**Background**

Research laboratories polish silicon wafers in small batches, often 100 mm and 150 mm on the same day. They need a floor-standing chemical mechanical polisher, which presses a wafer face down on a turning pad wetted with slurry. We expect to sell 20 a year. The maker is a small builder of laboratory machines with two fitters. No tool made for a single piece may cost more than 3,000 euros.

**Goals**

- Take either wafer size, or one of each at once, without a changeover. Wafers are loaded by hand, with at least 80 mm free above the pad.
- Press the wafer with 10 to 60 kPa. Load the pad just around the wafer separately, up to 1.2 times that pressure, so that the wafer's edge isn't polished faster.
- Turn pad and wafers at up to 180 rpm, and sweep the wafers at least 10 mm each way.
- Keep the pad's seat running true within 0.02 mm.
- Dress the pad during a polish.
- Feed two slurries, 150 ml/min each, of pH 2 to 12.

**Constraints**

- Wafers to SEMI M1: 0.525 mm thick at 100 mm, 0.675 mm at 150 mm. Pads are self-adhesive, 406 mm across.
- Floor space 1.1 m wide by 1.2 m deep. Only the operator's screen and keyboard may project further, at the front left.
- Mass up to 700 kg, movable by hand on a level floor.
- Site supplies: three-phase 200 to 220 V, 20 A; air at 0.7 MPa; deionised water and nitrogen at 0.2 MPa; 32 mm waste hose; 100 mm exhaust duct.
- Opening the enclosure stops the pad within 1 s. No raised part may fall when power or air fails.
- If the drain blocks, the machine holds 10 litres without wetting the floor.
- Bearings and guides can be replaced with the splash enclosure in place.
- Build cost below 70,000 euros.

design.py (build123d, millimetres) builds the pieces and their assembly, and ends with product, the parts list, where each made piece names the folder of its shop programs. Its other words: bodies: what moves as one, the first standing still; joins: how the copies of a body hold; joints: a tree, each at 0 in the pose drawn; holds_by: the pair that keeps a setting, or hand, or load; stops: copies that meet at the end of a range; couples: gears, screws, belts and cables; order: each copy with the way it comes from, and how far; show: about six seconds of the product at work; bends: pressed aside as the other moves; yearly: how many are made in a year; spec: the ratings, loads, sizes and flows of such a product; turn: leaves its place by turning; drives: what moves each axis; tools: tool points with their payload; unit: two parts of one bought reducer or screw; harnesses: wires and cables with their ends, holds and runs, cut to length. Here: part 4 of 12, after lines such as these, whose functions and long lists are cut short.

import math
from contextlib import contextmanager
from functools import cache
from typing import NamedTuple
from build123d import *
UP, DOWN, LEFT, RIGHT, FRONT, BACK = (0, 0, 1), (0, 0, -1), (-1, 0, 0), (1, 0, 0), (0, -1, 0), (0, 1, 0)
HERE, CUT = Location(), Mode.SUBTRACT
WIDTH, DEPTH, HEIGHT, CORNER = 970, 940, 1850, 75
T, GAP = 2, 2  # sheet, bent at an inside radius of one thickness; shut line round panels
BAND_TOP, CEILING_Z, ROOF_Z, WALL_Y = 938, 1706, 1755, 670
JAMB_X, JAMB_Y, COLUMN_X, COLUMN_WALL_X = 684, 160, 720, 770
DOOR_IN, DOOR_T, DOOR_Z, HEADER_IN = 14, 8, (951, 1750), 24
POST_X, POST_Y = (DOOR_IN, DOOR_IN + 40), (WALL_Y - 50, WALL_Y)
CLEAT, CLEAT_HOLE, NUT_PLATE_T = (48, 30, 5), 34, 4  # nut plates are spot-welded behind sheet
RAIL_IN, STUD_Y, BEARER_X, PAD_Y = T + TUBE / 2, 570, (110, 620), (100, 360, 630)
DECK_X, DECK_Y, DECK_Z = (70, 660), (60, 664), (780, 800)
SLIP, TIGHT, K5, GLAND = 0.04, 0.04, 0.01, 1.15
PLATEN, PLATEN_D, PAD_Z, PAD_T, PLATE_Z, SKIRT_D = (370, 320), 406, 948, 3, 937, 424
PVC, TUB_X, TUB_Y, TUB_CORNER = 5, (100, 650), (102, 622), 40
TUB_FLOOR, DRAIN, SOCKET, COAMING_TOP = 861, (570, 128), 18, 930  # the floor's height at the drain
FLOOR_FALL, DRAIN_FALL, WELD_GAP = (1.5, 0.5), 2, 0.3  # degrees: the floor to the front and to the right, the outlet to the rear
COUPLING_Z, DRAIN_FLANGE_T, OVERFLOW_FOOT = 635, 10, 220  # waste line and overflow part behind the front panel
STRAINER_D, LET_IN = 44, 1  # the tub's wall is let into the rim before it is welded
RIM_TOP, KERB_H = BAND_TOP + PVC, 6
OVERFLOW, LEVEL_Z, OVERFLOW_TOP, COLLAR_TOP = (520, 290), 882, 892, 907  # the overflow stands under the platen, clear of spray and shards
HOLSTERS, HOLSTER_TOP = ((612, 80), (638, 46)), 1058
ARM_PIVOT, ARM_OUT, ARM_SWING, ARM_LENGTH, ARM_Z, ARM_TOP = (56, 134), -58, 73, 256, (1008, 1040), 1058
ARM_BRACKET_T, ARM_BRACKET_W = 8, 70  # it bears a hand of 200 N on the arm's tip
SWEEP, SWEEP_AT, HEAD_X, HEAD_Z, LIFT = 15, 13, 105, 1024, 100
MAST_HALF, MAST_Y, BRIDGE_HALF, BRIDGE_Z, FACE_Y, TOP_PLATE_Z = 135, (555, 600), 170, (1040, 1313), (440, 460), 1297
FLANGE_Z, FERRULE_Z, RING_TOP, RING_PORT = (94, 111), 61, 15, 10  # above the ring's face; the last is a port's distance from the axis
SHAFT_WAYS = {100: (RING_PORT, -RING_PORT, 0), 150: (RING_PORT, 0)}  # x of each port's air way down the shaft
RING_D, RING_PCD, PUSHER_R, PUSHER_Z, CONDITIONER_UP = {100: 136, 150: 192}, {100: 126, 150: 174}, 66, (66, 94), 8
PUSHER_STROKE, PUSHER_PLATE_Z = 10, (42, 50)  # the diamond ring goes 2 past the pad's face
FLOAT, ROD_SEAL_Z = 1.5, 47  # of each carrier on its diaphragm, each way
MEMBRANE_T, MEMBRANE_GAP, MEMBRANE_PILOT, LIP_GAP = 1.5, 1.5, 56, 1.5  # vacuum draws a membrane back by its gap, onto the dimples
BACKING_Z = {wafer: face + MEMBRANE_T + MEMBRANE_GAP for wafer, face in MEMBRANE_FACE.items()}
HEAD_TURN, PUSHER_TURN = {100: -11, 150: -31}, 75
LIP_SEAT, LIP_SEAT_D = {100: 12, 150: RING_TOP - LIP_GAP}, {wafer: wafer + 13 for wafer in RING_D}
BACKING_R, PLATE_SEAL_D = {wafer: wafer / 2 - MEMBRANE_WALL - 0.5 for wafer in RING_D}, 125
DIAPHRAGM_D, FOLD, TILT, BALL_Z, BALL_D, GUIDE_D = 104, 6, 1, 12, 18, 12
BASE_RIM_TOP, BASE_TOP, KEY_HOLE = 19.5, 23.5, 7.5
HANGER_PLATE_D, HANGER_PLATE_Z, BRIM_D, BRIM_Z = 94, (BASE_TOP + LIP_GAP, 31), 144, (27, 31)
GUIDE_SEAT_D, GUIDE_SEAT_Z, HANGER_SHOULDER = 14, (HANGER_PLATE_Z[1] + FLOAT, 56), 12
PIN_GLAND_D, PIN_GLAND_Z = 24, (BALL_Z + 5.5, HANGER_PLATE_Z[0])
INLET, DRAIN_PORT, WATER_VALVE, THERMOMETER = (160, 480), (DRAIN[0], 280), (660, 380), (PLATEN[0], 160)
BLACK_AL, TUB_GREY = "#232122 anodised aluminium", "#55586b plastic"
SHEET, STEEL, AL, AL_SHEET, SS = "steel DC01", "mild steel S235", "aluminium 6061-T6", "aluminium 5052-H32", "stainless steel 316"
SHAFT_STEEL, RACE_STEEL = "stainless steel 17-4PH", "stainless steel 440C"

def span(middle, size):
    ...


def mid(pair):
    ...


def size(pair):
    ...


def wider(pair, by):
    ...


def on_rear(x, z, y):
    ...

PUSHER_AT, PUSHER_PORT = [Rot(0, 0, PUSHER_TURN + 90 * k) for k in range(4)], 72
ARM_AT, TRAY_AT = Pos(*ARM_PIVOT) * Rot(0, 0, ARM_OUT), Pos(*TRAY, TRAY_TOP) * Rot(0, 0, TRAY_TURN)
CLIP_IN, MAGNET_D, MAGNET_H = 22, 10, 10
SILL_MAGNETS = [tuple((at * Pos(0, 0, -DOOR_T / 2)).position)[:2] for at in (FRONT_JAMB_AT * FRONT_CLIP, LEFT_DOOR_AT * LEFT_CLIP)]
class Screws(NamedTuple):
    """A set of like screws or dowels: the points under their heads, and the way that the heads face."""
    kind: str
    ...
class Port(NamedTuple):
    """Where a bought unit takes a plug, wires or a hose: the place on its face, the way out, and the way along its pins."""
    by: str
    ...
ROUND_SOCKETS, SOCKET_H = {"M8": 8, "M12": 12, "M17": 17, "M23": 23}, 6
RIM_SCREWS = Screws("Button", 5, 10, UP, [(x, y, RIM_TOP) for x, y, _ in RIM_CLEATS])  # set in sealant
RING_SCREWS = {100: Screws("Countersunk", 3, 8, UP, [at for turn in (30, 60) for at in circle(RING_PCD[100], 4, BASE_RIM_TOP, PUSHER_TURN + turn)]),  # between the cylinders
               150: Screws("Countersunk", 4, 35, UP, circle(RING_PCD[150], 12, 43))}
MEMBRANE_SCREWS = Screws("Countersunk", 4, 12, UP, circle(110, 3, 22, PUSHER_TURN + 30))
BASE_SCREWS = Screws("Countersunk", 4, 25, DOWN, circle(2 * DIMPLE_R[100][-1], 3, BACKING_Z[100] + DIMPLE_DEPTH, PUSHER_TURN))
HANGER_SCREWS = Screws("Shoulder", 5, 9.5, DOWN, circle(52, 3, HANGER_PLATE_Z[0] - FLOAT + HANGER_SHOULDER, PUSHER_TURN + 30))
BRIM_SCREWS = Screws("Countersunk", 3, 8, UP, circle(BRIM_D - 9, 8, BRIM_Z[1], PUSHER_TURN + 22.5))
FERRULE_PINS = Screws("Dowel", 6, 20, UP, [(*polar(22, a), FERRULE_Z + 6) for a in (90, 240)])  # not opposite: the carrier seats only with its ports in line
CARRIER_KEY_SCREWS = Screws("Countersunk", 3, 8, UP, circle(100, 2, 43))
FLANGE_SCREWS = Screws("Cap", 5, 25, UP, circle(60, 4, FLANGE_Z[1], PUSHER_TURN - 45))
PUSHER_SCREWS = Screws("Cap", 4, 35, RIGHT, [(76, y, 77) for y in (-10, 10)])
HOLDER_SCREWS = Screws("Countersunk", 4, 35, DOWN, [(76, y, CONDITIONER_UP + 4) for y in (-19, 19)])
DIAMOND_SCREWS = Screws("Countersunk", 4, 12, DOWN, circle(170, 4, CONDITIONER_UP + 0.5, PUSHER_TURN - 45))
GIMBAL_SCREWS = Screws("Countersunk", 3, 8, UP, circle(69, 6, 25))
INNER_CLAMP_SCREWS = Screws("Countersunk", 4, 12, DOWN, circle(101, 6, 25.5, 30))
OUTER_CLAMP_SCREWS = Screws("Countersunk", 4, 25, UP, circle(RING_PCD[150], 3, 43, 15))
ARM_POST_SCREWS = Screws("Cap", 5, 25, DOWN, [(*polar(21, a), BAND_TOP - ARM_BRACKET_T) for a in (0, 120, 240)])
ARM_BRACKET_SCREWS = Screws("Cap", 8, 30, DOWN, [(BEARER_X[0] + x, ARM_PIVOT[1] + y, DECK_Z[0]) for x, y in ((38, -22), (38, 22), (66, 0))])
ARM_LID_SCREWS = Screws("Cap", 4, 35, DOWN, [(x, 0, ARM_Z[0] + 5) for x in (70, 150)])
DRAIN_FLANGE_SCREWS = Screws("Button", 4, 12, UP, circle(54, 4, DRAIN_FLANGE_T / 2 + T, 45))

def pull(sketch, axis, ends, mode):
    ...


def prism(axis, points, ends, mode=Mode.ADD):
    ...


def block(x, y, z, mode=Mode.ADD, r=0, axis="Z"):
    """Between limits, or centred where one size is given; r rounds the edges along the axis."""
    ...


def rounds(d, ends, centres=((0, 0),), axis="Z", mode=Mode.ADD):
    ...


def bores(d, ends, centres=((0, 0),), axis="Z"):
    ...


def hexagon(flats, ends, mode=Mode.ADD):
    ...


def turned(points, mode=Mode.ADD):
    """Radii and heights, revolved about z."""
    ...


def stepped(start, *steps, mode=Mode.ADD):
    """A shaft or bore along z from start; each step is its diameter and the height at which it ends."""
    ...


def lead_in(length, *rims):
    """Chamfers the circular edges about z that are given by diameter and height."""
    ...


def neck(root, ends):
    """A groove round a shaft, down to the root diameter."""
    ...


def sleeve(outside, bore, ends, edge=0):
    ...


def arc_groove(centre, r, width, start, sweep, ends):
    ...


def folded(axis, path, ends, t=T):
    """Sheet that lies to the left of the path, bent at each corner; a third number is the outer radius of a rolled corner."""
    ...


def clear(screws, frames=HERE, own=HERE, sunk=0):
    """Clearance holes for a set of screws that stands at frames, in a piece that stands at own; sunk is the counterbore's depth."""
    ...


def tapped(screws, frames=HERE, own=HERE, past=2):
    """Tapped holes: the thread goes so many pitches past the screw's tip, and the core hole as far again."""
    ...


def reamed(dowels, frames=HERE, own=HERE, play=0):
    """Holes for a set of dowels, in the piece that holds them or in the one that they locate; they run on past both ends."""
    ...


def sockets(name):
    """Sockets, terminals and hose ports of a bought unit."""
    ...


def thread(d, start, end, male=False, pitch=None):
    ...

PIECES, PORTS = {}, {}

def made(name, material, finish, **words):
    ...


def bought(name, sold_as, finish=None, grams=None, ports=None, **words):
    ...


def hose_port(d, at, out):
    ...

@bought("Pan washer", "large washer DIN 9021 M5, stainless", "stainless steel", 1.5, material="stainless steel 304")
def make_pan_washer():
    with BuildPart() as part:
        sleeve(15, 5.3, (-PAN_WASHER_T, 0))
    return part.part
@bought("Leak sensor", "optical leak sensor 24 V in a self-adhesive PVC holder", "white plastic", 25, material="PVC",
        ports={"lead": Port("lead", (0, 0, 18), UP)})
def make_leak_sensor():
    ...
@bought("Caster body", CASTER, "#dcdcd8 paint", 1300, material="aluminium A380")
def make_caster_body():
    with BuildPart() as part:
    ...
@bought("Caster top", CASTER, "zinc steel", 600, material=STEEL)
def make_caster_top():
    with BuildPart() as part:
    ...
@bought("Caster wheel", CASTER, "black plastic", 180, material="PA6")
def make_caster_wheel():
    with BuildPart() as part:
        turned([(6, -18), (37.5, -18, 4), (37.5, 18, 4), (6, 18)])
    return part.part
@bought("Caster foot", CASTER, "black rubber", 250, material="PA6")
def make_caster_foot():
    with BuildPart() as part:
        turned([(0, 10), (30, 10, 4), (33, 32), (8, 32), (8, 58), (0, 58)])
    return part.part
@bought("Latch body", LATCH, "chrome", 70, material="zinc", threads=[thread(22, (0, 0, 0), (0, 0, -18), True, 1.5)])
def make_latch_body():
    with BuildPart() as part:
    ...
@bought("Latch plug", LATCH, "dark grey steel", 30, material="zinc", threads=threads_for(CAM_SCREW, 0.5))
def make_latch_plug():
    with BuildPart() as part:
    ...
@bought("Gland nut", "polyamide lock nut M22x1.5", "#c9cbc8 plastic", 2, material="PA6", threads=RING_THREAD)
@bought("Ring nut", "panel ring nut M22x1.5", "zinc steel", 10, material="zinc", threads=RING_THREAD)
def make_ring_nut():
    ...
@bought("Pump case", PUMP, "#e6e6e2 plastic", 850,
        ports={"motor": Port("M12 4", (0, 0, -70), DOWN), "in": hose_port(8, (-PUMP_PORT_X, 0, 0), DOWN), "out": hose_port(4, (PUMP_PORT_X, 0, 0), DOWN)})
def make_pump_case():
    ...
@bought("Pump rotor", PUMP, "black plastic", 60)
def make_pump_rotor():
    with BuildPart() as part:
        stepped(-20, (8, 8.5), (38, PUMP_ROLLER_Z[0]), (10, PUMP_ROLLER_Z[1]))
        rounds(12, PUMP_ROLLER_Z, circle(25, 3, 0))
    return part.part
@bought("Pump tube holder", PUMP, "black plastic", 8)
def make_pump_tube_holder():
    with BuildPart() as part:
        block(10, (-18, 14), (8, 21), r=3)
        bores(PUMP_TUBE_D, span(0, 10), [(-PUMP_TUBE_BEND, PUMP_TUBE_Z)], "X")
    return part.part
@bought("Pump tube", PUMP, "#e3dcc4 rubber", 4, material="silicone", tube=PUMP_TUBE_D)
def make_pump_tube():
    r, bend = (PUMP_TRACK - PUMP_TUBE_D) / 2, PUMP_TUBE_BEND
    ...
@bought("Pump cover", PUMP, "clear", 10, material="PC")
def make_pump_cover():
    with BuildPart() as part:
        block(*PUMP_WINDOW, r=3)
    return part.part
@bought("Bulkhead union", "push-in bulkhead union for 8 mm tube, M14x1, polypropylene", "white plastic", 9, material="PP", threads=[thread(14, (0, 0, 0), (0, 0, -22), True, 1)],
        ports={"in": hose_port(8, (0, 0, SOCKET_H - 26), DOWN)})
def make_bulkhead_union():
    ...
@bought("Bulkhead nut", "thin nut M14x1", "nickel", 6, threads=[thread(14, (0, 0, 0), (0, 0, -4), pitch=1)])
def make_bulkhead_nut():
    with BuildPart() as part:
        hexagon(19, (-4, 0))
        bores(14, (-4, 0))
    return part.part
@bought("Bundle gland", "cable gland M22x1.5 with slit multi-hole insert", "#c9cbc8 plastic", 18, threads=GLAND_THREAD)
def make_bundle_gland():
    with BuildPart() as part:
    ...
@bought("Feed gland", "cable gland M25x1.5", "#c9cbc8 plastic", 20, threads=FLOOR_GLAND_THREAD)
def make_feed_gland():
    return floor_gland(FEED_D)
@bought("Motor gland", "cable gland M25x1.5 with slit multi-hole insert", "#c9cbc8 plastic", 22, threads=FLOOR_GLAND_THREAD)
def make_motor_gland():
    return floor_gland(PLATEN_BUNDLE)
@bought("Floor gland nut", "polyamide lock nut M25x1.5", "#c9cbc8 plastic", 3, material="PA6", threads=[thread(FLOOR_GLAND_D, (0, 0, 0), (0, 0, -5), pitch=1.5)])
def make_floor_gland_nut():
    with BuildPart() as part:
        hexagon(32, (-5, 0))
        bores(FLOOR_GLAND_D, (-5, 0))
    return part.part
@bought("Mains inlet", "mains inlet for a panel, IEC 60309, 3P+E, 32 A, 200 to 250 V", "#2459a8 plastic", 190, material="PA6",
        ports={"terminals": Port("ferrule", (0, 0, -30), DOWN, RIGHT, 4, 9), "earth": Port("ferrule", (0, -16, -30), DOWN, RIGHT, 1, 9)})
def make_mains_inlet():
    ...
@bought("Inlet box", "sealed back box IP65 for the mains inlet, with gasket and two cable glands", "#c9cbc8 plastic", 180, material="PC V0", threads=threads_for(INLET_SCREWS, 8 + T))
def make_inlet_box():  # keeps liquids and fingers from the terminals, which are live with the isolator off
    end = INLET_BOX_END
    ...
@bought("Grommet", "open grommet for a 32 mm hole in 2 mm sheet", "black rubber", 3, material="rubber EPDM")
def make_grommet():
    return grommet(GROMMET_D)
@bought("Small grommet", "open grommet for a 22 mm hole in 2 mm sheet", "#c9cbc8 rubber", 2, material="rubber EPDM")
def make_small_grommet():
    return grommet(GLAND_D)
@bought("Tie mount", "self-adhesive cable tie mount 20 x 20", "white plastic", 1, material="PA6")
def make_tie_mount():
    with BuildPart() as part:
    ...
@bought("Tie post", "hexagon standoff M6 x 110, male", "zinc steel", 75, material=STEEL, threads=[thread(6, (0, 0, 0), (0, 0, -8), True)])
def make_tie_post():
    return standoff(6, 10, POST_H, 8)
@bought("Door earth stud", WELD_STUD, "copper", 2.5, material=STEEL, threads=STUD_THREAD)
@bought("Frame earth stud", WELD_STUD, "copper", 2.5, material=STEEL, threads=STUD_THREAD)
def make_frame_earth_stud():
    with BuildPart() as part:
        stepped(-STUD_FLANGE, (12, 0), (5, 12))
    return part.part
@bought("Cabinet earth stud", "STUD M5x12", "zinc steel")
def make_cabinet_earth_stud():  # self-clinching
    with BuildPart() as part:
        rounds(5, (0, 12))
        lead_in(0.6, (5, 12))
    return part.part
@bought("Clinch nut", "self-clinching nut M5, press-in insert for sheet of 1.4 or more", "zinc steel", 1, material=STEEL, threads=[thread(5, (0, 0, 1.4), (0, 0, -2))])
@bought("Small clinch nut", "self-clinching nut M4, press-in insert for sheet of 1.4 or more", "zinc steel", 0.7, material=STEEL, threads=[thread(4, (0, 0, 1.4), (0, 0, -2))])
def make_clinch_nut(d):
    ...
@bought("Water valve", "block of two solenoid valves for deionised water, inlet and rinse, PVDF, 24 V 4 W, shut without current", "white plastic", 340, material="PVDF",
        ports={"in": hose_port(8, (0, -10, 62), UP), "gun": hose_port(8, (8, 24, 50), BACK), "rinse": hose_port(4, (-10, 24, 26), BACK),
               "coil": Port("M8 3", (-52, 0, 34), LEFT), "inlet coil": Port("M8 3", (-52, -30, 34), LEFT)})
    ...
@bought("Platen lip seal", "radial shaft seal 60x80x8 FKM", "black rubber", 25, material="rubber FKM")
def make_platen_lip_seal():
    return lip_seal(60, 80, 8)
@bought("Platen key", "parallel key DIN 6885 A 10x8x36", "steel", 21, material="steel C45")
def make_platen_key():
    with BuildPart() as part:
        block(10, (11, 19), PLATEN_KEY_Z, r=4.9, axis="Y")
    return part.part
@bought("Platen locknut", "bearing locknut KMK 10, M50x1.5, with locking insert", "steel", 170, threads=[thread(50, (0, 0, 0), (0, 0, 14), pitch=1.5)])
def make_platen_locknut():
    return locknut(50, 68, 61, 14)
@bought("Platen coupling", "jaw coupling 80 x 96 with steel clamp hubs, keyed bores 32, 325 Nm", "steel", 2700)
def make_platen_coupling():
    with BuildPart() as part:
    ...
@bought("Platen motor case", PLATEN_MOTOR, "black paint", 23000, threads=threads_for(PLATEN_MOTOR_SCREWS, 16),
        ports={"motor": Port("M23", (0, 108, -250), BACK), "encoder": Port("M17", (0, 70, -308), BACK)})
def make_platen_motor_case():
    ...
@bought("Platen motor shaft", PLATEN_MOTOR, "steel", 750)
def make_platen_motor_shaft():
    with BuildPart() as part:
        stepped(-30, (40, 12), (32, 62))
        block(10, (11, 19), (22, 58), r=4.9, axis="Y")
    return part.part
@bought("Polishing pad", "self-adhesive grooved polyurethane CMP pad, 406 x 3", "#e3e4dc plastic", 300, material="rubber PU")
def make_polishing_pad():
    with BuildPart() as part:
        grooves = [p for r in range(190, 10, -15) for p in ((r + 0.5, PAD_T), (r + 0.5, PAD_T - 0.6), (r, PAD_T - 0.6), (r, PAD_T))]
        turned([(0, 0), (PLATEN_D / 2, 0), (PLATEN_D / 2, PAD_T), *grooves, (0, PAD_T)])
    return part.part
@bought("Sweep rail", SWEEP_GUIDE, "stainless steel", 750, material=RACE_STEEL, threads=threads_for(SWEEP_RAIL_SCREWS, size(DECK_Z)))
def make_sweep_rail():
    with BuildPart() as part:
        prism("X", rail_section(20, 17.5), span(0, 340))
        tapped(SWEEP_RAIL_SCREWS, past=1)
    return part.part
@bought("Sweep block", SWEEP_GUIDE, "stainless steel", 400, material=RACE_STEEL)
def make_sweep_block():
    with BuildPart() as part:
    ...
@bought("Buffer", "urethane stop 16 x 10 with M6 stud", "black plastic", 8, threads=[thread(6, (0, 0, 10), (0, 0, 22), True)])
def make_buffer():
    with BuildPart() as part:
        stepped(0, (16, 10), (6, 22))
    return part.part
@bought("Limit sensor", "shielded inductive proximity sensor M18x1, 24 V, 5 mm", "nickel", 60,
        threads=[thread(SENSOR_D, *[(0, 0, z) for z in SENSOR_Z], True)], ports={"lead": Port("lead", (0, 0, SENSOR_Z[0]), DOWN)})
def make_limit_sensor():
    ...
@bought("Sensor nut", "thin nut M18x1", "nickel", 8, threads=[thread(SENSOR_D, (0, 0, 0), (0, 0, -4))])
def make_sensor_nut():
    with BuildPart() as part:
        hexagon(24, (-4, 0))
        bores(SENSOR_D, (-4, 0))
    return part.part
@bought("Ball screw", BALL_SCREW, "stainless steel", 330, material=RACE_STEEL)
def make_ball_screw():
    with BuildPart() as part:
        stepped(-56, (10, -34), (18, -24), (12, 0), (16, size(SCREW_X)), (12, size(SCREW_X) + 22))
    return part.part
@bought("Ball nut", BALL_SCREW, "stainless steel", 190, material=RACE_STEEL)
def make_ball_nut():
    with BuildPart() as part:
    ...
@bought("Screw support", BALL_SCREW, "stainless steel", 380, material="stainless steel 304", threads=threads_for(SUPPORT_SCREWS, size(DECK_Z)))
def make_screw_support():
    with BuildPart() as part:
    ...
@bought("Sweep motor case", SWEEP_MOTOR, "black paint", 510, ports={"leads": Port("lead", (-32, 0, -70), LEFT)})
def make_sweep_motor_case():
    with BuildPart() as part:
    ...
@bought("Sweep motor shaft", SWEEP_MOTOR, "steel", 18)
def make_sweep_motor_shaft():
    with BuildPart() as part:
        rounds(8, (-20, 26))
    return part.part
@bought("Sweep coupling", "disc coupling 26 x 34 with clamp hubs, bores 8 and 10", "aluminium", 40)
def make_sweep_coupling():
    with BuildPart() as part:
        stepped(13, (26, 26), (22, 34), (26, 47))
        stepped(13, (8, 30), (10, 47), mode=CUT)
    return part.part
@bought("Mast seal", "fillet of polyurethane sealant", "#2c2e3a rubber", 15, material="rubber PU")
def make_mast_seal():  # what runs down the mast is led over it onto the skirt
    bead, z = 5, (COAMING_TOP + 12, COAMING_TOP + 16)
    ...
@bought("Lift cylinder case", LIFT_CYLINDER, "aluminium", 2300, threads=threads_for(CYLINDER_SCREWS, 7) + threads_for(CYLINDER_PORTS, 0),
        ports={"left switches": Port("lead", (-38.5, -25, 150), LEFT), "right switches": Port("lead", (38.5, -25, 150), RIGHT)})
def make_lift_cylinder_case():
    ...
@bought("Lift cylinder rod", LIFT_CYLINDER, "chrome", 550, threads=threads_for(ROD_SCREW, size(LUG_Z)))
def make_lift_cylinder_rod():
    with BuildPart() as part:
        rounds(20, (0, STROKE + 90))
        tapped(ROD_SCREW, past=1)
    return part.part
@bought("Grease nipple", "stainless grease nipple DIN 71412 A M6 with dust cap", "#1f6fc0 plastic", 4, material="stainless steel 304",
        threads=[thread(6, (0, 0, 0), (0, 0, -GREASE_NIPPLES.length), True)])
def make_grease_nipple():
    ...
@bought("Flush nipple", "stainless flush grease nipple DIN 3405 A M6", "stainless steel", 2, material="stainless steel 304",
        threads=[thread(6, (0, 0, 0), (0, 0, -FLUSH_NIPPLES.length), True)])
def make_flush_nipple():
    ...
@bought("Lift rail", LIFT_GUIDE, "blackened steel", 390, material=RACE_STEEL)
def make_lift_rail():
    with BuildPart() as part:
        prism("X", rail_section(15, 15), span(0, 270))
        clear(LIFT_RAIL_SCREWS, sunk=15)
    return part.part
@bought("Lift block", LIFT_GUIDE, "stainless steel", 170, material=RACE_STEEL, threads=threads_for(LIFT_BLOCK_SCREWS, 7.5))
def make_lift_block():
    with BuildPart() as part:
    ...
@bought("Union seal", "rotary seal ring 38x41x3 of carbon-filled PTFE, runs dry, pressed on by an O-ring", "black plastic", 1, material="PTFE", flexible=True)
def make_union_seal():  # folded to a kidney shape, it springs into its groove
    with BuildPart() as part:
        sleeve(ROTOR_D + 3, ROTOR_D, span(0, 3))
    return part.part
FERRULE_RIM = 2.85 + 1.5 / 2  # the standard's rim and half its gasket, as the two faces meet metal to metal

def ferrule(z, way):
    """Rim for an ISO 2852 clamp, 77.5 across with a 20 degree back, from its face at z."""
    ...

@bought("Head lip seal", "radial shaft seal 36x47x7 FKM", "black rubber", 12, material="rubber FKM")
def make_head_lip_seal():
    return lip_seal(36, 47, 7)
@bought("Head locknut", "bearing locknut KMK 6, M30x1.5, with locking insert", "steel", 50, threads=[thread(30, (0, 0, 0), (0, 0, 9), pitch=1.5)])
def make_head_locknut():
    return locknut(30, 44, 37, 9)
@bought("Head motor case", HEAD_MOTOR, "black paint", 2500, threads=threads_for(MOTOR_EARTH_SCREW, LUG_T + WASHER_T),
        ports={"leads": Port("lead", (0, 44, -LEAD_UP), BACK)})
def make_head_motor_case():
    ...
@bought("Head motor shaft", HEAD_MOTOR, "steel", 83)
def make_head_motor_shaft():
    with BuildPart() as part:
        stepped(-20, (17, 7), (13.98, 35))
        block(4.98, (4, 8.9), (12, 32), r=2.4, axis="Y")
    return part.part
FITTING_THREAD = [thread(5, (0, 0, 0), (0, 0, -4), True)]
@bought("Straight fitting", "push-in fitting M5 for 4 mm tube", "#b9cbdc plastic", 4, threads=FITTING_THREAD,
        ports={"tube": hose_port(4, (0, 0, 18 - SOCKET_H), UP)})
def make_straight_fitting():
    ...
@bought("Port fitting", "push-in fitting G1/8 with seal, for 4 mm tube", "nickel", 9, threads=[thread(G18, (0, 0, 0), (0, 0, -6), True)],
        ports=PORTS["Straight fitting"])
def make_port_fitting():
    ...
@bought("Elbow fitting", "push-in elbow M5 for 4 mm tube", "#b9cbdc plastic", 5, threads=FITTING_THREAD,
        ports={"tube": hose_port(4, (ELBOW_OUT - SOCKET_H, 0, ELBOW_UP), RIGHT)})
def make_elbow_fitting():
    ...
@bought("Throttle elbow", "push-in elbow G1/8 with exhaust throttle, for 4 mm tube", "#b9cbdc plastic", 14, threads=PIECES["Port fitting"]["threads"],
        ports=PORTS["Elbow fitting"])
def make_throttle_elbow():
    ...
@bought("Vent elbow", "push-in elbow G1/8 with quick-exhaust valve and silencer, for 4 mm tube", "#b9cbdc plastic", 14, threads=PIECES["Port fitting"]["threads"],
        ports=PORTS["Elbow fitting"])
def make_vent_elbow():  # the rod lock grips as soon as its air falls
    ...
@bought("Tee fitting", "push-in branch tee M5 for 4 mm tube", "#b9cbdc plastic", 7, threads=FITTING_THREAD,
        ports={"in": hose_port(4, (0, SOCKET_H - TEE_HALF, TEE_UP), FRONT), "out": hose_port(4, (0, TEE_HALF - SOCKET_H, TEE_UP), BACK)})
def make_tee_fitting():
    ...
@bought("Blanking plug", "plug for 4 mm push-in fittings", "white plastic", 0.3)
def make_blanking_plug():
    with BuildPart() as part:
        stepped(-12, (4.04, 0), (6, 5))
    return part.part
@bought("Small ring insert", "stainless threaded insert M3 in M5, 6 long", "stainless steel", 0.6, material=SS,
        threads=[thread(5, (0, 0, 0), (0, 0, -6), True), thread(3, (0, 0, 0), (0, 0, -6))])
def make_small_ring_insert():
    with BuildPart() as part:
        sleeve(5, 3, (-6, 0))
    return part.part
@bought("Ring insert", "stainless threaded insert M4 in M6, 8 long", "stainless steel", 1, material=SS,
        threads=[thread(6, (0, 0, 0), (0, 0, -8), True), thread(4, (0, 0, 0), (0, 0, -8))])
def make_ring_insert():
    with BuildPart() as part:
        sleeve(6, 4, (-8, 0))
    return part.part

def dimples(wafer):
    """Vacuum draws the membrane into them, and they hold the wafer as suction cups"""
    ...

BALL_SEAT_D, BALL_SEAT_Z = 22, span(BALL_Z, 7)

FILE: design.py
@made("Carrier base 100", SS, "stainless steel")
def make_carrier_base_100():  # the wall between ring chamber and membrane; its screws have O-rings, and sealant on their threads
    face, boss, spigot, rim, land = BACKING_Z[100], BACKING_R[100], (LIP_SEAT_D[100] - SLIP) / 2, RING_D[100] / 2, (DIAPHRAGM_D - FOLD) / 2
    lip, top = LIP_SEAT[100] + LIP_GAP, HANGER_PLATE_Z[0]
    with BuildPart() as part:
        turned([(0, face), (boss, face, 1.5), (boss, lip), (spigot, lip), (spigot, RING_TOP), (rim, RING_TOP), (rim, BASE_RIM_TOP),
                (land, BASE_RIM_TOP), (land, BASE_TOP, 0.5), (0, BASE_TOP)])
        rounds(HANGER_PLATE_D - 11, (BASE_TOP, top))
        stepped(face, (4, BALL_Z - 6.5), (BALL_D + 1, BALL_SEAT_Z[0]), (BALL_SEAT_D - TIGHT / 2, PIN_GLAND_Z[0]), (PIN_GLAND_D, top), mode=CUT)
        lead_in(0.5, (PIN_GLAND_D, top), (LIP_SEAT_D[100], lip), (RING_D[100], BASE_RIM_TOP))
        lead_in(0.3, (BALL_SEAT_D, PIN_GLAND_Z[0]))
        dimples(100)
        bores(13, (top - 9, top), HANGER_SCREWS.points)
        bores(8, (top - GLAND, top), BASE_SCREWS.points)
        clear(BASE_SCREWS)
        clear(RING_SCREWS[100])
    return part.part


@made("Pin gland", "bronze CuSn12", "bronze")
def make_pin_gland():  # pressed in with sealant; its O-ring runs on the guide pin, close to the gimbal's centre
    with BuildPart() as part:
        sleeve(PIN_GLAND_D + TIGHT, GUIDE_D + 0.6, PIN_GLAND_Z, 0.5)
        bores(GUIDE_D + 3.2, span(mid(PIN_GLAND_Z), 2.7))
    return part.part


GIMBAL_BEARING = "stainless spherical plain bearing GE 12 C, 12x22x10, PTFE lined, ISO 12240-1"


@bought("Gimbal inner ring", GIMBAL_BEARING, "stainless steel", 9, material=RACE_STEEL)
def make_gimbal_inner_ring():
    with BuildPart() as part:
        sleeve(BALL_SEAT_D, GUIDE_D, span(0, 10))
        Sphere(BALL_D / 2, mode=Mode.INTERSECT)
    return part.part

@bought("Gimbal outer ring", GIMBAL_BEARING, "stainless steel", 8, material=RACE_STEEL)
def make_gimbal_outer_ring():
    with BuildPart() as part:
        rounds(BALL_SEAT_D, span(0, size(BALL_SEAT_Z)))
        Sphere((BALL_D + SLIP) / 2, mode=CUT)
    return part.part


@made("Guide pin", SHAFT_STEEL, "stainless steel")
def make_guide_pin():  # slides in the gimbal's inner ring, and takes the drag close to the pad; the membrane's air comes down its bore
    tip = BALL_Z - 4.5
    with BuildPart() as part:
        stepped(tip, (GUIDE_D - SLIP, GUIDE_SEAT_Z[0]), (GUIDE_SEAT_D + TIGHT, GUIDE_SEAT_Z[1]))
        lead_in(0.5, (GUIDE_D, tip), (GUIDE_SEAT_D, GUIDE_SEAT_Z[1]))
        stepped(tip, (4, GUIDE_SEAT_Z[0]), (5, GUIDE_SEAT_Z[1]), mode=CUT)
    return part.part


@made("Hanger plate", "bronze CuSn12", "bronze")
def make_hanger_plate():  # clamps the diaphragm to the base; three shoulder screws drive it and end its fall
    with BuildPart() as part:
        sleeve(HANGER_PLATE_D, PIN_GLAND_D - 4, HANGER_PLATE_Z, 0.5)
        bores(6.8, HANGER_PLATE_Z, HANGER_SCREWS.points)
        tapped(BASE_SCREWS)
    return part.part


@made("Diaphragm 100", "rubber EPDM", "black rubber")
def make_diaphragm_100():
    (inner, outer), hub, low, high, fold = span(DIAPHRAGM_D / 2, FOLD), HANGER_PLATE_D / 2, BASE_TOP, BRIM_Z[0] - LIP_GAP, BASE_RIM_TOP + 1
    with BuildPart() as part:
        turned([(hub - 5, low), (inner, low, 0.5), (inner, fold, 2.4), (outer, fold, 2.4), (outer, high, 0.5), (outer + 3, high), (outer + 3, high + 2), (outer, high + 2),
                (outer - 1, high + 0.5), (outer - 1, fold + 1, 1.4), (inner + 1, fold + 1, 1.4), (inner + 1, low + 1, 1.5), (hub + 0.5, low + 1), (hub - 0.5, low + 2), (hub - 5, low + 2)])
    return part.part


@made("Diaphragm ring", SS, "stainless steel")
def make_diaphragm_ring():
    bore, foot, seat = (DIAPHRAGM_D + FOLD) / 2, BASE_RIM_TOP + FLOAT + 0.5, BRIM_Z[0] - LIP_GAP
    with BuildPart() as part:
        turned([(bore, foot), (BRIM_D / 2, foot), (BRIM_D / 2, BRIM_Z[0]), (bore + 3.5, BRIM_Z[0]), (bore + 3.5, seat), (bore, seat, 0.5)])
        bores(KEY_HOLE, (foot, BRIM_Z[0]), RING_SCREWS[100].points)
        tapped(BRIM_SCREWS, past=4)
    return part.part


@bought("Hanger screw", f"stainless shoulder screw ISO 7379 6 x {HANGER_SHOULDER}, M5", "stainless steel", 6,
        threads=[thread(5, (0, 0, 0), (0, 0, -HANGER_SCREWS.length), True)])
def make_hanger_screw():
    head = HANGER_SHOULDER + 4.5
    with BuildPart() as part:
        stepped(-HANGER_SCREWS.length, (5, 0), (6 - SLIP, HANGER_SHOULDER), (10, head))
        hexagon(3, (head - 2.5, head), CUT)
    return part.part


@made("Carrier body 100", AL, "aluminium")
def make_carrier_body_100():
    foot, top, hollow = BRIM_Z[0], FLANGE_Z[0], HANGER_PLATE_D + 2
    with BuildPart() as part:
        stepped(foot, (BRIM_D, BRIM_Z[1]), (104, top - 10), (72, top))
        stepped(foot, (hollow, GUIDE_SEAT_Z[0]), (GUIDE_SEAT_D, GUIDE_SEAT_Z[1] + 1), (4, top - 3), (40, top), mode=CUT)
        lead_in(0.5, (hollow, foot), (GUIDE_SEAT_D, GUIDE_SEAT_Z[0]), (104, top - 10), (72, top), (40, top))
        with Locations((0, 0, mid(PUSHER_Z))), PolarLocations(58, 4, PUSHER_TURN):
            Box(20, 60, size(PUSHER_Z), mode=CUT)  # seats of the cylinders
        bores(8, (top - 3 - GLAND, top - 3), [(x, 0) for x in SHAFT_WAYS[100]])
        bores(4, (GUIDE_SEAT_Z[1] + 4, top), [(-RING_PORT, 0)])  # air for the ring chamber
        bores(3, (foot, top), [(-RING_PORT, 0)])
        bores(KEY_HOLE, BRIM_Z, RING_SCREWS[100].points)
        bores(6, (foot, HANGER_SCREWS.points[0][2]), HANGER_SCREWS.points)
        clear(BRIM_SCREWS)
        tapped(HANGER_SCREWS)
        tapped(FLANGE_SCREWS)
        tapped(PUSHER_SCREWS, PUSHER_AT)
    return part.part


PUSHER = "guided air cylinder 12 x 10, spring return of 6 to 10 N"
PUSHER_RODS = [(PUSHER_R, y) for y in (-19, 0, 19)]


@bought("Pusher case", PUSHER, "aluminium", 110, threads=[thread(5, (PUSHER_PORT, 0, PUSHER_Z[1]), (PUSHER_PORT, 0, PUSHER_Z[1] - 5))])
def make_pusher_case():
    with BuildPart() as part:
        block((48, 80), 52, PUSHER_Z, r=3)
        bores(8.06, (PUSHER_Z[0], PUSHER_Z[1] - 6), PUSHER_RODS)
        bores(5, (PUSHER_Z[1] - 5, PUSHER_Z[1]), [(PUSHER_PORT, 0)])
        clear(PUSHER_SCREWS, sunk=4)
    return part.part


@bought("Pusher rod", PUSHER, "chrome", 70, threads=[thread(4, *[(x, y, z) for z in PUSHER_PLATE_Z]) for x, y, _ in HOLDER_SCREWS.points])
def make_pusher_rod():
    with BuildPart() as part:
        block((55, 80), 50, PUSHER_PLATE_Z, r=3)
        rounds(8, (PUSHER_PLATE_Z[1], PUSHER_Z[1] - 6), PUSHER_RODS)
        tapped(HOLDER_SCREWS, past=1)
    return part.part


@made("Conditioner holder", AL, "#b9bcbc plastic")
def make_conditioner_holder():  # with ring and rods it weighs 14 N; the springs lift 24 N, and vacuum 27 N more
    bore, foot, top = BRIM_D / 2 + 1, CONDITIONER_UP + 4, PUSHER_PLATE_Z[0]
    with BuildPart() as part:
        turned([(bore, foot), (95, foot), (95, 31), (93, 33), (85, 33), (85, top), (bore, top)])
        clear(HOLDER_SCREWS, PUSHER_AT)
        tapped(DIAMOND_SCREWS)
    return part.part


@bought("Diamond ring", "segmented diamond conditioning ring 190 x 150, electroplated", "nickel", 300, material=SS)
def make_diamond_ring():
    z = (CONDITIONER_UP, CONDITIONER_UP + 4)
    with BuildPart() as part:
        rounds(190, z)
        bores(150, z)
        with Locations((0, 0, z[0])), PolarLocations(85, 32, PUSHER_TURN + 360 / 64):
            Box(24, 5, 4, mode=CUT)
        clear(DIAMOND_SCREWS, sunk=1)
    return part.part


@made("Carrier base 150", SS, "#4a4541 steel")
def make_carrier_base_150():
    pilot = MEMBRANE_PILOT
    with BuildPart() as part:
        turned([(0, 5), (99, 5), (100, 6), (100, 29), (0, 29)])
        stepped(5, (RING_D[150] + 0.2, RING_TOP), (pilot + 4.2, RING_TOP + GLAND), (pilot, 22 - GLAND), (pilot + 4.2, 22), (140, 29 - LIP_GAP), (160, 29), mode=CUT)
        clear(RING_SCREWS[150])
        clear(MEMBRANE_SCREWS)
        tapped(GIMBAL_SCREWS, past=5)
        tapped(OUTER_CLAMP_SCREWS, past=3)
    return part.part


GIMBAL_ROD_D, GIMBAL_ROOT_R = 10 - 2 * SLIP, 1.5


@made("Gimbal", SHAFT_STEEL, "stainless steel")
def make_gimbal():  # rod, flexure and rim in one
    spigot, rod = (MEMBRANE_PILOT - SLIP) / 2, GIMBAL_ROD_D / 2
    with BuildPart() as part:
        turned([(2, 24), (26, 24, 1), (26, 19.5), (spigot, 19.5), (spigot, 22), (39, 22), (39, 25), (rod, 25, GIMBAL_ROOT_R), (rod, 51), (4.5, 52), (2, 52)])
        neck(7.5, span(ROD_SEAL_Z, 2))
        lead_in(0.5, (2 * spigot, 19.5))
        clear(GIMBAL_SCREWS)
    return part.part


@made("Gimbal bush", "bronze CuSn12", "bronze")
def make_gimbal_bush():
    with BuildPart() as part:
        sleeve(13 + TIGHT, 10, (31, 55), 0.5)
    return part.part


CARRIER_KEY_X, CARRIER_KEY_Z = (43, 67), (39, 43)


def carrier_keyways(width):
    with BuildSketch(Plane.XY.offset(CARRIER_KEY_Z[0])) as sketch:
        with PolarLocations(mid(CARRIER_KEY_X) + 0.5, 2):
            SlotOverall(size(CARRIER_KEY_X) + 2, width)
    pull(sketch.sketch, "Z", CARRIER_KEY_Z, CUT)


@made("Carrier housing 150", SS, "stainless steel")
def make_carrier_housing_150():
    with BuildPart() as part:
        turned([(0, 31), (59, 31, 1), (59, 36.5), (65, 36.5), (65, 38.5), (59, 38.5), (59, 43), (30, 43, 2), *reversed(ferrule(FERRULE_Z, -1)), (0, FERRULE_Z)])
        bores(13, (31, 55))
        bores(4, (31, FERRULE_Z), [(0, 0), (RING_PORT, 0)])
        bores(8, (FERRULE_Z - GLAND, FERRULE_Z), [(0, 0), (RING_PORT, 0)])
        carrier_keyways(10)
        reamed(FERRULE_PINS)
        tapped(INNER_CLAMP_SCREWS)
        tapped(CARRIER_KEY_SCREWS)
    return part.part


@made("Carrier key", "PEEK", "#4a4541 plastic")
def make_carrier_key():  # drives the floating base, so that the diaphragm bears no torque
    with BuildPart() as part:
        block(CARRIER_KEY_X, 10 - SLIP, CARRIER_KEY_Z, r=4.5)
        clear(CARRIER_KEY_SCREWS)
    return part.part


@made("Rolling diaphragm", "rubber EPDM", "black rubber")
def make_rolling_diaphragm():
    with BuildPart() as part:
        turned([(43, 29), (58, 29), (59, 30), (62, 30, 1.5), (62, 33.5, 1.9), (67, 33.5, 1.9), (67, 28, 1.9), (69, 28), (70, 27), (79, 27), (79, 29),
                (68, 29, 0.9), (68, 34.5, 2.9), (61, 34.5, 2.9), (61, 31, 0.5), (43, 31)])
        bores(4.5, (29, 31), INNER_CLAMP_SCREWS.points)
    return part.part


@made("Inner clamp ring", SS, "stainless steel")
def make_inner_clamp_ring():
    with BuildPart() as part:
        turned([(40, 22 + FLOAT), (44, 22 + FLOAT), (44, 25.5), (59, 25.5), (59, 31 - LIP_GAP, 1), (42.5, 31 - LIP_GAP), (42.5, 31), (40, 31)])
        clear(INNER_CLAMP_SCREWS)
    return part.part


@made("Outer clamp ring", SS, "#4a4541 steel")
def make_outer_clamp_ring():
    with BuildPart() as part:
        turned([(70, 29), (100, 29), (100, 42), (99, 43), (60, 43), (60, 38.5 + FLOAT), (70, 38.5 + FLOAT)])
        carrier_keyways(10.2)
        clear(RING_SCREWS[150])
        clear(OUTER_CLAMP_SCREWS)
    return part.part


HEAD_CLAMP = "hinged ferrule clamp ISO 2852 for 77.5 flanges, with wing nut"


def clamp_half(side):
    rise = math.tan(math.radians(20))
    mouth, root = FERRULE_RIM + 5.75 * rise, FERRULE_RIM - 2.25 * rise
    turned([(33, -10), (47, -10, 4), (47, 10, 4), (33, 10), (33, mouth), (41, root), (41, -root), (33, -mouth)])
    block(100, span(side * 26, 50), 20, Mode.INTERSECT)
    for x in ((-58, -44), (44, 68)):
        block(x, span(side * 6, 10), 14, r=3)


@bought("Clamp back half", HEAD_CLAMP, "stainless steel", 170, material="stainless steel 304")
def make_clamp_back_half():
    with BuildPart() as part:
        clamp_half(1)
        for z in (-8.5, 8.5):  # hinge links
            block((-60, -49), 22, span(z, 3), r=5)
    return part.part


@bought("Clamp front half", HEAD_CLAMP, "stainless steel", 220, material="stainless steel 304")
def make_clamp_front_half():
    with BuildPart() as part:
        clamp_half(-1)
        rounds(8, (-11, 1), [(61, 0)], "Y")
        rounds(15, (-34, -11), [(61, 0)], "Y")
        prism("X", [(-20, -6), (-20, 6), (-36, 16, 4), (-46, 12, 3), (-36, 0), (-46, -12, 3), (-36, -16, 4)], span(61, 5))
    return part.part


# Tub, slurry arm and spray guns

def chamber_outline(edge):
    """The chamber in plan, from an edge along its two open sides, 1 clear of column, back wall and post."""
    x, y = COLUMN_WALL_X - 1, WALL_Y - 1
    return [(edge, edge, CORNER - edge), (JAMB_X - 1, edge), (JAMB_X - 1, JAMB_Y + 1, 3), (x, JAMB_Y + 1), (x, y),
            (POST_X[1] + 1, y), (POST_X[1] + 1, POST_Y[0] - 1, 3), (edge, POST_Y[0] - 1)]


COAMING_X, COAMING_Y, COLLAR_D = span(PLATEN[0], 2 * (MAST_HALF + SWEEP + 5)), wider(MAST_Y, 4), 200  # the platen's cartridge comes out through the collar
FLOOR_AT = Pos(*DRAIN, TUB_FLOOR) * Rot(*FLOOR_FALL, 0) * Pos(*DRAIN).inverse()
DRAIN_FLANGE_AT = on_rear(*DRAIN_PORT, DEPTH - T - DRAIN_FLANGE_T / 2)
DRAIN_ELBOW_Z = DRAIN_PORT[1] + (DRAIN_FLANGE_AT.position.Y - DRAIN[1]) * math.tan(math.radians(DRAIN_FALL))
DRAIN_ELBOW_AT, TO_OUTLET = Pos(*DRAIN, DRAIN_ELBOW_Z), Rot(-90 - DRAIN_FALL, 0, 0)


def wall_seat(x, y, z, corner):
    """A groove or rebate that locates the wall round that opening."""
    with BuildSketch(Plane.XY.offset(z[0])) as sketch, Locations((mid(x), mid(y))):
        for by, mode in ((PVC + 0.3, Mode.ADD), (-1, CUT)):
            RectangleRounded(size(x) + 2 * by, size(y) + 2 * by, corner + by, mode=mode)
    pull(sketch.sketch, "Z", z, CUT)


@made("Tub rim", "PVC", TUB_GREY)
def make_tub_rim():
    z = (BAND_TOP, RIM_TOP)
    with BuildPart() as part:
        prism("Z", chamber_outline(0), z)
        block((JAMB_X - 1, COLUMN_X - 1), (0, DOOR_IN - 1), z)
        block((0, DOOR_IN - 1), (POST_Y[0] - 1, WALL_Y - 1), z)
        for root in ((JAMB_X - 1, DOOR_IN - 1), (DOOR_IN - 1, POST_Y[0] - 1)):
            fillet(part.edges().filter_by(Axis.Z).sort_by_distance((*root, mid(z)))[0], 3)
        block(TUB_X, TUB_Y, z, CUT, TUB_CORNER)
        wall_seat(TUB_X, TUB_Y, (BAND_TOP, BAND_TOP + LET_IN), TUB_CORNER)
        bores(16, z, [*HOLSTERS, ARM_PIVOT])
        bores(MAGNET_D + 0.2, z, SILL_MAGNETS)
        clear(RIM_SCREWS)
        clear(ARM_POST_SCREWS, ARM_AT)
    return part.part


def hoop(x, y, z, corner):
    """A strip bent hot round that opening, with a butt weld at the back."""
    (left, right), (front, back), r = wider(x, PVC), wider(y, PVC), corner + PVC
    with BuildPart() as part:
        folded("Z", [(mid(x) - 0.1, back), (left, back, r), (left, front, r), (right, front, r), (right, back, r), (mid(x) + 0.1, back)], z, PVC)
    return part.part


@made("Tub wall", "PVC", "#2c2e3a plastic")
def make_tub_wall():
    return hoop(TUB_X, TUB_Y, (TUB_FLOOR - PVC - 3, BAND_TOP + LET_IN), TUB_CORNER)


@made("Tub floor", "PVC", "#2c2e3a plastic")
def make_tub_floor():  # a flat sheet, welded at its slope between wall, coaming and collar
    z, around = (-PVC, 0), PVC + WELD_GAP
    with BuildPart() as part:
        block(wider(TUB_X, -0.1), wider(TUB_Y, -0.1), z, r=TUB_CORNER)
        block(wider(COAMING_X, around), wider(COAMING_Y, around), z, CUT, 10 + around)
        bores(COLLAR_D + 2 * WELD_GAP, z, [PLATEN])
        bores(32 + WELD_GAP, z, [DRAIN, OVERFLOW])
        bores(STRAINER_D + 1, (-T, 0), [DRAIN])
    return part.part


@made("Drain strainer", SS, "stainless steel")
def make_drain_strainer():  # keeps the shards of a broken wafer out of the drain
    with BuildPart() as part:
        with BuildSketch():
            Circle(STRAINER_D / 2)
            with GridLocations(0, 5.5, 1, 5):
                SlotOverall(26, 3.5, mode=CUT)
        extrude(amount=T)
    return part.part


@bought("Rim seal", "bead of polyurethane sealant", "#8d9094 rubber", 25, material="rubber PU")
def make_rim_seal():  # closes the gap between the tub's rim and the chamber's walls, from kerb to kerb
    bead, (post_x, post_y) = 4, (POST_X[1], POST_Y[0])
    walls = [(JAMB_X + 6, PVC), (JAMB_X + 6, DOOR_IN), (JAMB_X, DOOR_IN, 4), (JAMB_X, JAMB_Y, 4), (COLUMN_WALL_X, JAMB_Y), (COLUMN_WALL_X, WALL_Y), (post_x, WALL_Y),
             (post_x, post_y, 5), (DOOR_IN, post_y, 5), (DOOR_IN, post_y + 6), (PVC, post_y + 6)]
    toe = [(PVC, post_y - bead), (post_x + bead, post_y - bead, 9), (post_x + bead, WALL_Y - bead), (COLUMN_WALL_X - bead, WALL_Y - bead),
           (COLUMN_WALL_X - bead, JAMB_Y + bead), (JAMB_X - bead, JAMB_Y + bead, 8), (JAMB_X - bead, PVC)]
    with BuildPart() as part:
        prism("Z", walls + toe, (RIM_TOP, RIM_TOP + KERB_H))
    return part.part


@made("Tub kerb", "PVC", TUB_GREY)
def make_tub_kerb():  # the rim's raised edge, outside both doors: what runs down them or lands on the rim goes back to the tub
    with BuildPart() as part:
        folded("Z", [(0, WALL_Y - 1), (0, 0, CORNER), (COLUMN_X - 1, 0)], (RIM_TOP, RIM_TOP + KERB_H), PVC)
    return part.part


@made("Tub collar", "PVC", TUB_GREY)
def make_tub_collar():
    with BuildPart() as part:
        sleeve(COLLAR_D, COLLAR_D - 2 * PVC, (-PVC, COLLAR_TOP - TUB_FLOOR))
    return part.part


@made("Tub coaming", "PVC", "#2c2e3a plastic")
def make_tub_coaming():
    return hoop(COAMING_X, COAMING_Y, (TUB_FLOOR, COAMING_TOP), 10)


@made("Drain pipe", "PVC", TUB_GREY)
def make_drain_pipe():
    with BuildPart() as part:
        sleeve(32, 26, (COUPLING_Z + 2 - TUB_FLOOR, -T - 0.5))
    return part.part


@bought("Drain coupling", "EPDM pipe coupling for 32 mm pipe, with two stainless hose clamps", "black rubber", 70, material="rubber EPDM")
def make_drain_coupling():
    with BuildPart() as part:
        rounds(40, span(0, 80))
        for z in (-26, 26):
            rounds(42, span(z, 12))
            block(22, (-29, -19), span(z, 12), r=3, axis="X")
        bores(31.6, span(0, 80))
    return part.part


@made("Downpipe", "PVC", TUB_GREY)
def make_downpipe():
    with BuildPart() as part:
        sleeve(32, 26, (SOCKET, round(COUPLING_Z - 2 - DRAIN_ELBOW_Z)))
    return part.part


OVERFLOW_JOINT = mid((OVERFLOW_FOOT, OVERFLOW_TOP))


@made("Overflow pipe", "PVC", TUB_GREY)
def make_overflow_pipe():  # one stands in the tub; the second ends over the drip pan, whose sensor then shuts the water
    with BuildPart() as part:
        sleeve(32, 26, (2, OVERFLOW_TOP - OVERFLOW_JOINT))
    return part.part


@bought("Level switch", "capacitive level switch 24 V, senses through a plastic wall", "black plastic", 25, ports={"lead": Port("lead", (0, 0, 8), UP)})
def make_level_switch():  # stops rinse and pumps if the drain is blocked
    with BuildPart() as part:
        block(34, 16, (0, 8), r=2)
    return part.part


@made("Drain flange", "PVC", TUB_GREY)
def make_drain_flange():  # welded round the outlet, it leads the hose's push and pull into the rear skin
    with BuildPart() as part:
        sleeve(72, 32.4, span(0, DRAIN_FLANGE_T))
        tapped(DRAIN_FLANGE_SCREWS)
    return part.part


@made("Drain outlet", "PVC", TUB_GREY)
def make_drain_outlet():  # ends as a spigot for 32 mm hose
    with BuildPart() as part:
        sleeve(32, 26, (SOCKET, DEPTH + 25 - DRAIN[1]))
    return part.part


@bought("Drain elbow", f"PVC socket elbow {90 - DRAIN_FALL} degrees for 32 mm pipe", TUB_GREY, 55, material="PVC")
def make_drain_elbow():
    legs = (HERE, TO_OUTLET)
    with BuildPart() as part:
        block(44, 44, 44, r=14, axis="X")
        with Locations(*[leg * Pos(0, 0, (SOCKET + 22) / 2) for leg in legs]):
            Cylinder(41 / 2, SOCKET + 22)
            Cylinder(26 / 2, SOCKET + 22, mode=CUT)
        with Locations(*[leg * Pos(0, 0, SOCKET + 11) for leg in legs]):
            Cylinder(32.1 / 2, 22, mode=CUT)
        block(28, 28, 28, CUT, 6, "X")
    return part.part


@made("Holster", "PVC", "white plastic")
def make_holster():
    with BuildPart() as part:
        sleeve(40, 32, (0, HOLSTER_TOP - RIM_TOP))
    return part.part


def spray_gun(nozzle):
    with BuildPart() as part:
        turned([(0, -100), (9, -100), (15.5, -85, 5), (15.5, 0), (0, 0)])
        prism("Y", [(-20, 0), (22, 0), (26, 46, 6), (-4, 50), (-10, 64, 4), (-24, 62, 4)], span(0, 24))
        prism("Y", [(20, 22), (31, 22, 3), (30, -20, 30), (38, -56, 2), (32, -58, 2), (23, -20, 30), (24, 4), (20, 4)], span(0, 17))  # trigger
        rounds(nozzle, (20, 36), [(0, 34)], "X")
        sockets("Water gun")
    return part.part


WATER_GUN = "deionised water spray gun, PVDF"


@bought("Water gun", WATER_GUN, "black plastic", 160, material="PVDF", ports={"hose": hose_port(8, (0, 0, -100), DOWN)})
def make_water_gun():
    return spray_gun(14)


@bought("Water gun nozzle", WATER_GUN, "white plastic", 12, material="PTFE")
def make_water_gun_nozzle():
    with BuildPart() as part:
        turned([(7, 0), (12, 0), (12, 14, 3), (6, 20), (1, 20), (1, 4), (7, 4)])
    return part.part

@bought("Nitrogen gun", "nitrogen blow gun, PVDF", "black plastic", 150, material="PVDF", ports=PORTS["Water gun"])
def make_nitrogen_gun():
    return spray_gun(9)


ARM_FLOOR, ARM_GROOVE_TOP, ARM_PIVOT_FOOT, ARM_STOP_R, NOZZLE_STEM = ARM_Z[0] + 12, ARM_Z[0] + 8, ARM_Z[0] - 34, 20, 16
ARM_THREAD = (20, (0, 0, ARM_Z[0]), (0, 0, ARM_PIVOT_FOOT))
NOZZLES, RINSE_X = [(y, 1031) for y in (-10, 10)], ARM_LENGTH - 36
ARM_STOP_PIN = Screws("Dowel", 8, 24, UP, [(-ARM_STOP_R, 0, ARM_GROOVE_TOP - 1)])


@made("Arm bracket", STEEL, "zinc steel")
def make_arm_bracket():  # stands on the deck, and carries the post through the tub's rim
    foot, upright, bend = DECK_Z[1] + ARM_BRACKET_T, TUB_X[0] - PVC - 3, ARM_BRACKET_T + 10
    with BuildPart() as part:
        folded("Y", [(BEARER_X[0] + 80, foot), (upright, foot, bend), (upright, BAND_TOP, bend), (ARM_PIVOT[0] - 32, BAND_TOP)], span(ARM_PIVOT[1], ARM_BRACKET_W), ARM_BRACKET_T)
        bores(18, (BAND_TOP - ARM_BRACKET_T, BAND_TOP), [ARM_PIVOT])
        clear(ARM_POST_SCREWS, ARM_AT)
        tapped(ARM_BRACKET_SCREWS)
    return part.part


@made("Arm post", AL, "white plastic", threads=[thread(*ARM_THREAD, pitch=1.5)])
def make_arm_post():
    with BuildPart() as part:
        rounds(56, (RIM_TOP, ARM_Z[0]))
        stepped(RIM_TOP, (18.5, ARM_PIVOT_FOOT - 4), (20, ARM_Z[0]), mode=CUT)
        lead_in(0.5, (56, ARM_Z[0]))
        reamed(ARM_STOP_PIN)
        tapped(ARM_POST_SCREWS)
    return part.part


@made("Arm pivot", SS, "stainless steel", threads=[thread(20, (0, 0, ARM_Z[0] - 2), ARM_THREAD[2], True, 1.5)])
def make_arm_pivot():  # hollow, for the slurry and rinse tubes
    with BuildPart() as part:
        stepped(ARM_PIVOT_FOOT, (20, ARM_Z[0]), (23.9, ARM_FLOOR + 0.5), (34, ARM_FLOOR + 4.5))
        neck(17.6, (ARM_Z[0] - 3, ARM_Z[0]))
        bores(13, (ARM_PIVOT_FOOT, ARM_FLOOR + 4.5))
        lead_in(1, (20, ARM_PIVOT_FOOT), (13, ARM_PIVOT_FOOT), (13, ARM_FLOOR + 4.5))
        block(40, 30, (ARM_PIVOT_FOOT, ARM_FLOOR + 5), Mode.INTERSECT)
    return part.part


@bought("Arm wave washer", "stainless wave washer 24 x 32", "stainless steel", 1.3, material="stainless spring steel 301")
def make_arm_wave_washer():
    with BuildPart() as part:
        rounds(32, (0, 0.5))
        Hole(12.1)
    return part.part


def arm_plan(grow, z):
    rounds(56 + 2 * grow, z)
    tip, half = ARM_LENGTH + grow, 23 + grow
    prism("Z", [(0, -28 - grow), (tip, -half, 6), (tip, half, 6), (0, 28 + grow)], z)


@made("Slurry arm", "acetal (POM)", "white plastic")
def make_slurry_arm():
    with BuildPart() as part:
        arm_plan(0, ARM_Z)
        block((ARM_LENGTH - 46, ARM_LENGTH - 1), 44, (ARM_Z[0] - 7, ARM_Z[0]), r=6)  # rinse spray block
        block((-20, ARM_LENGTH - NOZZLE_STEM), 37, (ARM_FLOOR, ARM_Z[1]), CUT, 12)  # trough for the tubes
        rounds(12, (ARM_FLOOR, ARM_Z[1]), ARM_LID_SCREWS.points)
        bores(24, ARM_Z)
        bores(8, (ARM_Z[0], ARM_FLOOR), [(RINSE_X, 0)])
        bores(14, (ARM_Z[0] - 7, ARM_Z[0]), [(RINSE_X, 0)])
        bores(8, (ARM_LENGTH - NOZZLE_STEM - 8, ARM_LENGTH), NOZZLES, "X")
        arc_groove((0, 0), ARM_STOP_R, ARM_STOP_PIN.d + 0.1, 180 - ARM_SWING, ARM_SWING, (ARM_Z[0], ARM_GROOVE_TOP))
        clear(ARM_LID_SCREWS, sunk=5)
    return part.part


@made("Slurry arm lid", "acetal (POM)", "white plastic")
def make_slurry_arm_lid():
    with BuildPart() as part:
        tip = ARM_LENGTH - 6
        prism("Z", [(-30, -30.5, 29), (tip, -25, 8), (tip, 25, 8), (-30, 30.5, 29)], (ARM_Z[1], ARM_TOP))
        fillet(part.edges().group_by(Axis.Z)[-1], 5)
        block((-20, 56), 37, (ARM_Z[1], ARM_TOP - 5), CUT, 12)  # room for the tubes' bends
        tapped(ARM_LID_SCREWS)
    return part.part


@bought("Slurry nozzle", "ball-jointed acetal nozzle, M8 stem with socket for 4 mm tube", "#1f6fc0 plastic", 12, material="acetal (POM)",
        threads=[thread(8, (0, 0, 0), (0, 0, -NOZZLE_STEM), True)], ports={"tube": hose_port(4, (0, 0, SOCKET_H - NOZZLE_STEM), DOWN)})
def make_slurry_nozzle():
    passage = [Vector(p) for p in ((0, 0, -NOZZLE_STEM), (0, 0, 10), (0, 13, 16), (0, 16, 30), (14, -8, 47))]  # aimed between the heads, inside the track of the wafers' centres
    spout = passage[-1] - passage[-2]
    with BuildPart() as part:
        stepped(-NOZZLE_STEM, (8, 0), (15, 7))
        with Locations(*passage[1:4]):
            Sphere(9)
        with Locations(Plane(passage[-2], z_dir=spout)):
            Cone(8, 3, spout.length, align=(Align.CENTER, Align.CENTER, Align.MIN))
        for k, (start, end) in enumerate(zip(passage, passage[1:])):
            with Locations(Plane((start + end) / 2, z_dir=end - start)):
                Cylinder(2 - 0.2 * k, (end - start).length + 2, mode=CUT)
    return part.part


@bought("Rinse insert", "stainless threaded insert M5 in M8, 12 long", "stainless steel", 3, material=SS,
        threads=[thread(8, (0, 0, 0), (0, 0, -12), True), thread(5, (0, 0, 0), (0, 0, -12))])
def make_rinse_insert():  # elbow and nozzle seal on its ends
    with BuildPart() as part:
        sleeve(8, 5, (-12, 0))
    return part.part


RINSE_AIM = 37  # from the arm's length toward the pad's centre, with the arm swung in


@bought("Rinse nozzle", "swivel flat fan nozzle M5, PVDF, 65 degrees, 1 l/min at 0.2 MPa", "white plastic", 2, material="PVDF", threads=FITTING_THREAD)
def make_rinse_nozzle():  # its upright fan, tilted 45 degrees, sweeps the pad from under the arm to beyond the centre
    ball = Pos(0, 0, 6)
    with BuildPart() as part:
        rounds(5, (-4, 0))
        hexagon(8, (0, 4))
        with Locations(ball):
            Sphere(3.8)
        with Locations(ball * Rot(0, 45, 0) * Pos(0, 0, 3)):
            Cylinder(2.5, 6)
            Cylinder(0.6, 6, mode=CUT)
        with Locations(ball * Rot(0, 45, 0) * Pos(0, 0, 6)):
            Box(6, 1.4, 3, mode=CUT)
        bores(2.5, (-4, 6.5))
    return part.part


# Housing

def cleat(hole):
    with BuildPart() as part:
        block((-CLEAT_HOLE, CLEAT[0] - CLEAT_HOLE), CLEAT[1], (-CLEAT[2], 0))
        fillet(part.edges().filter_by(Axis.Z).group_by(Axis.X)[-1], 5)
        Hole(hole / 2)
    return part.part
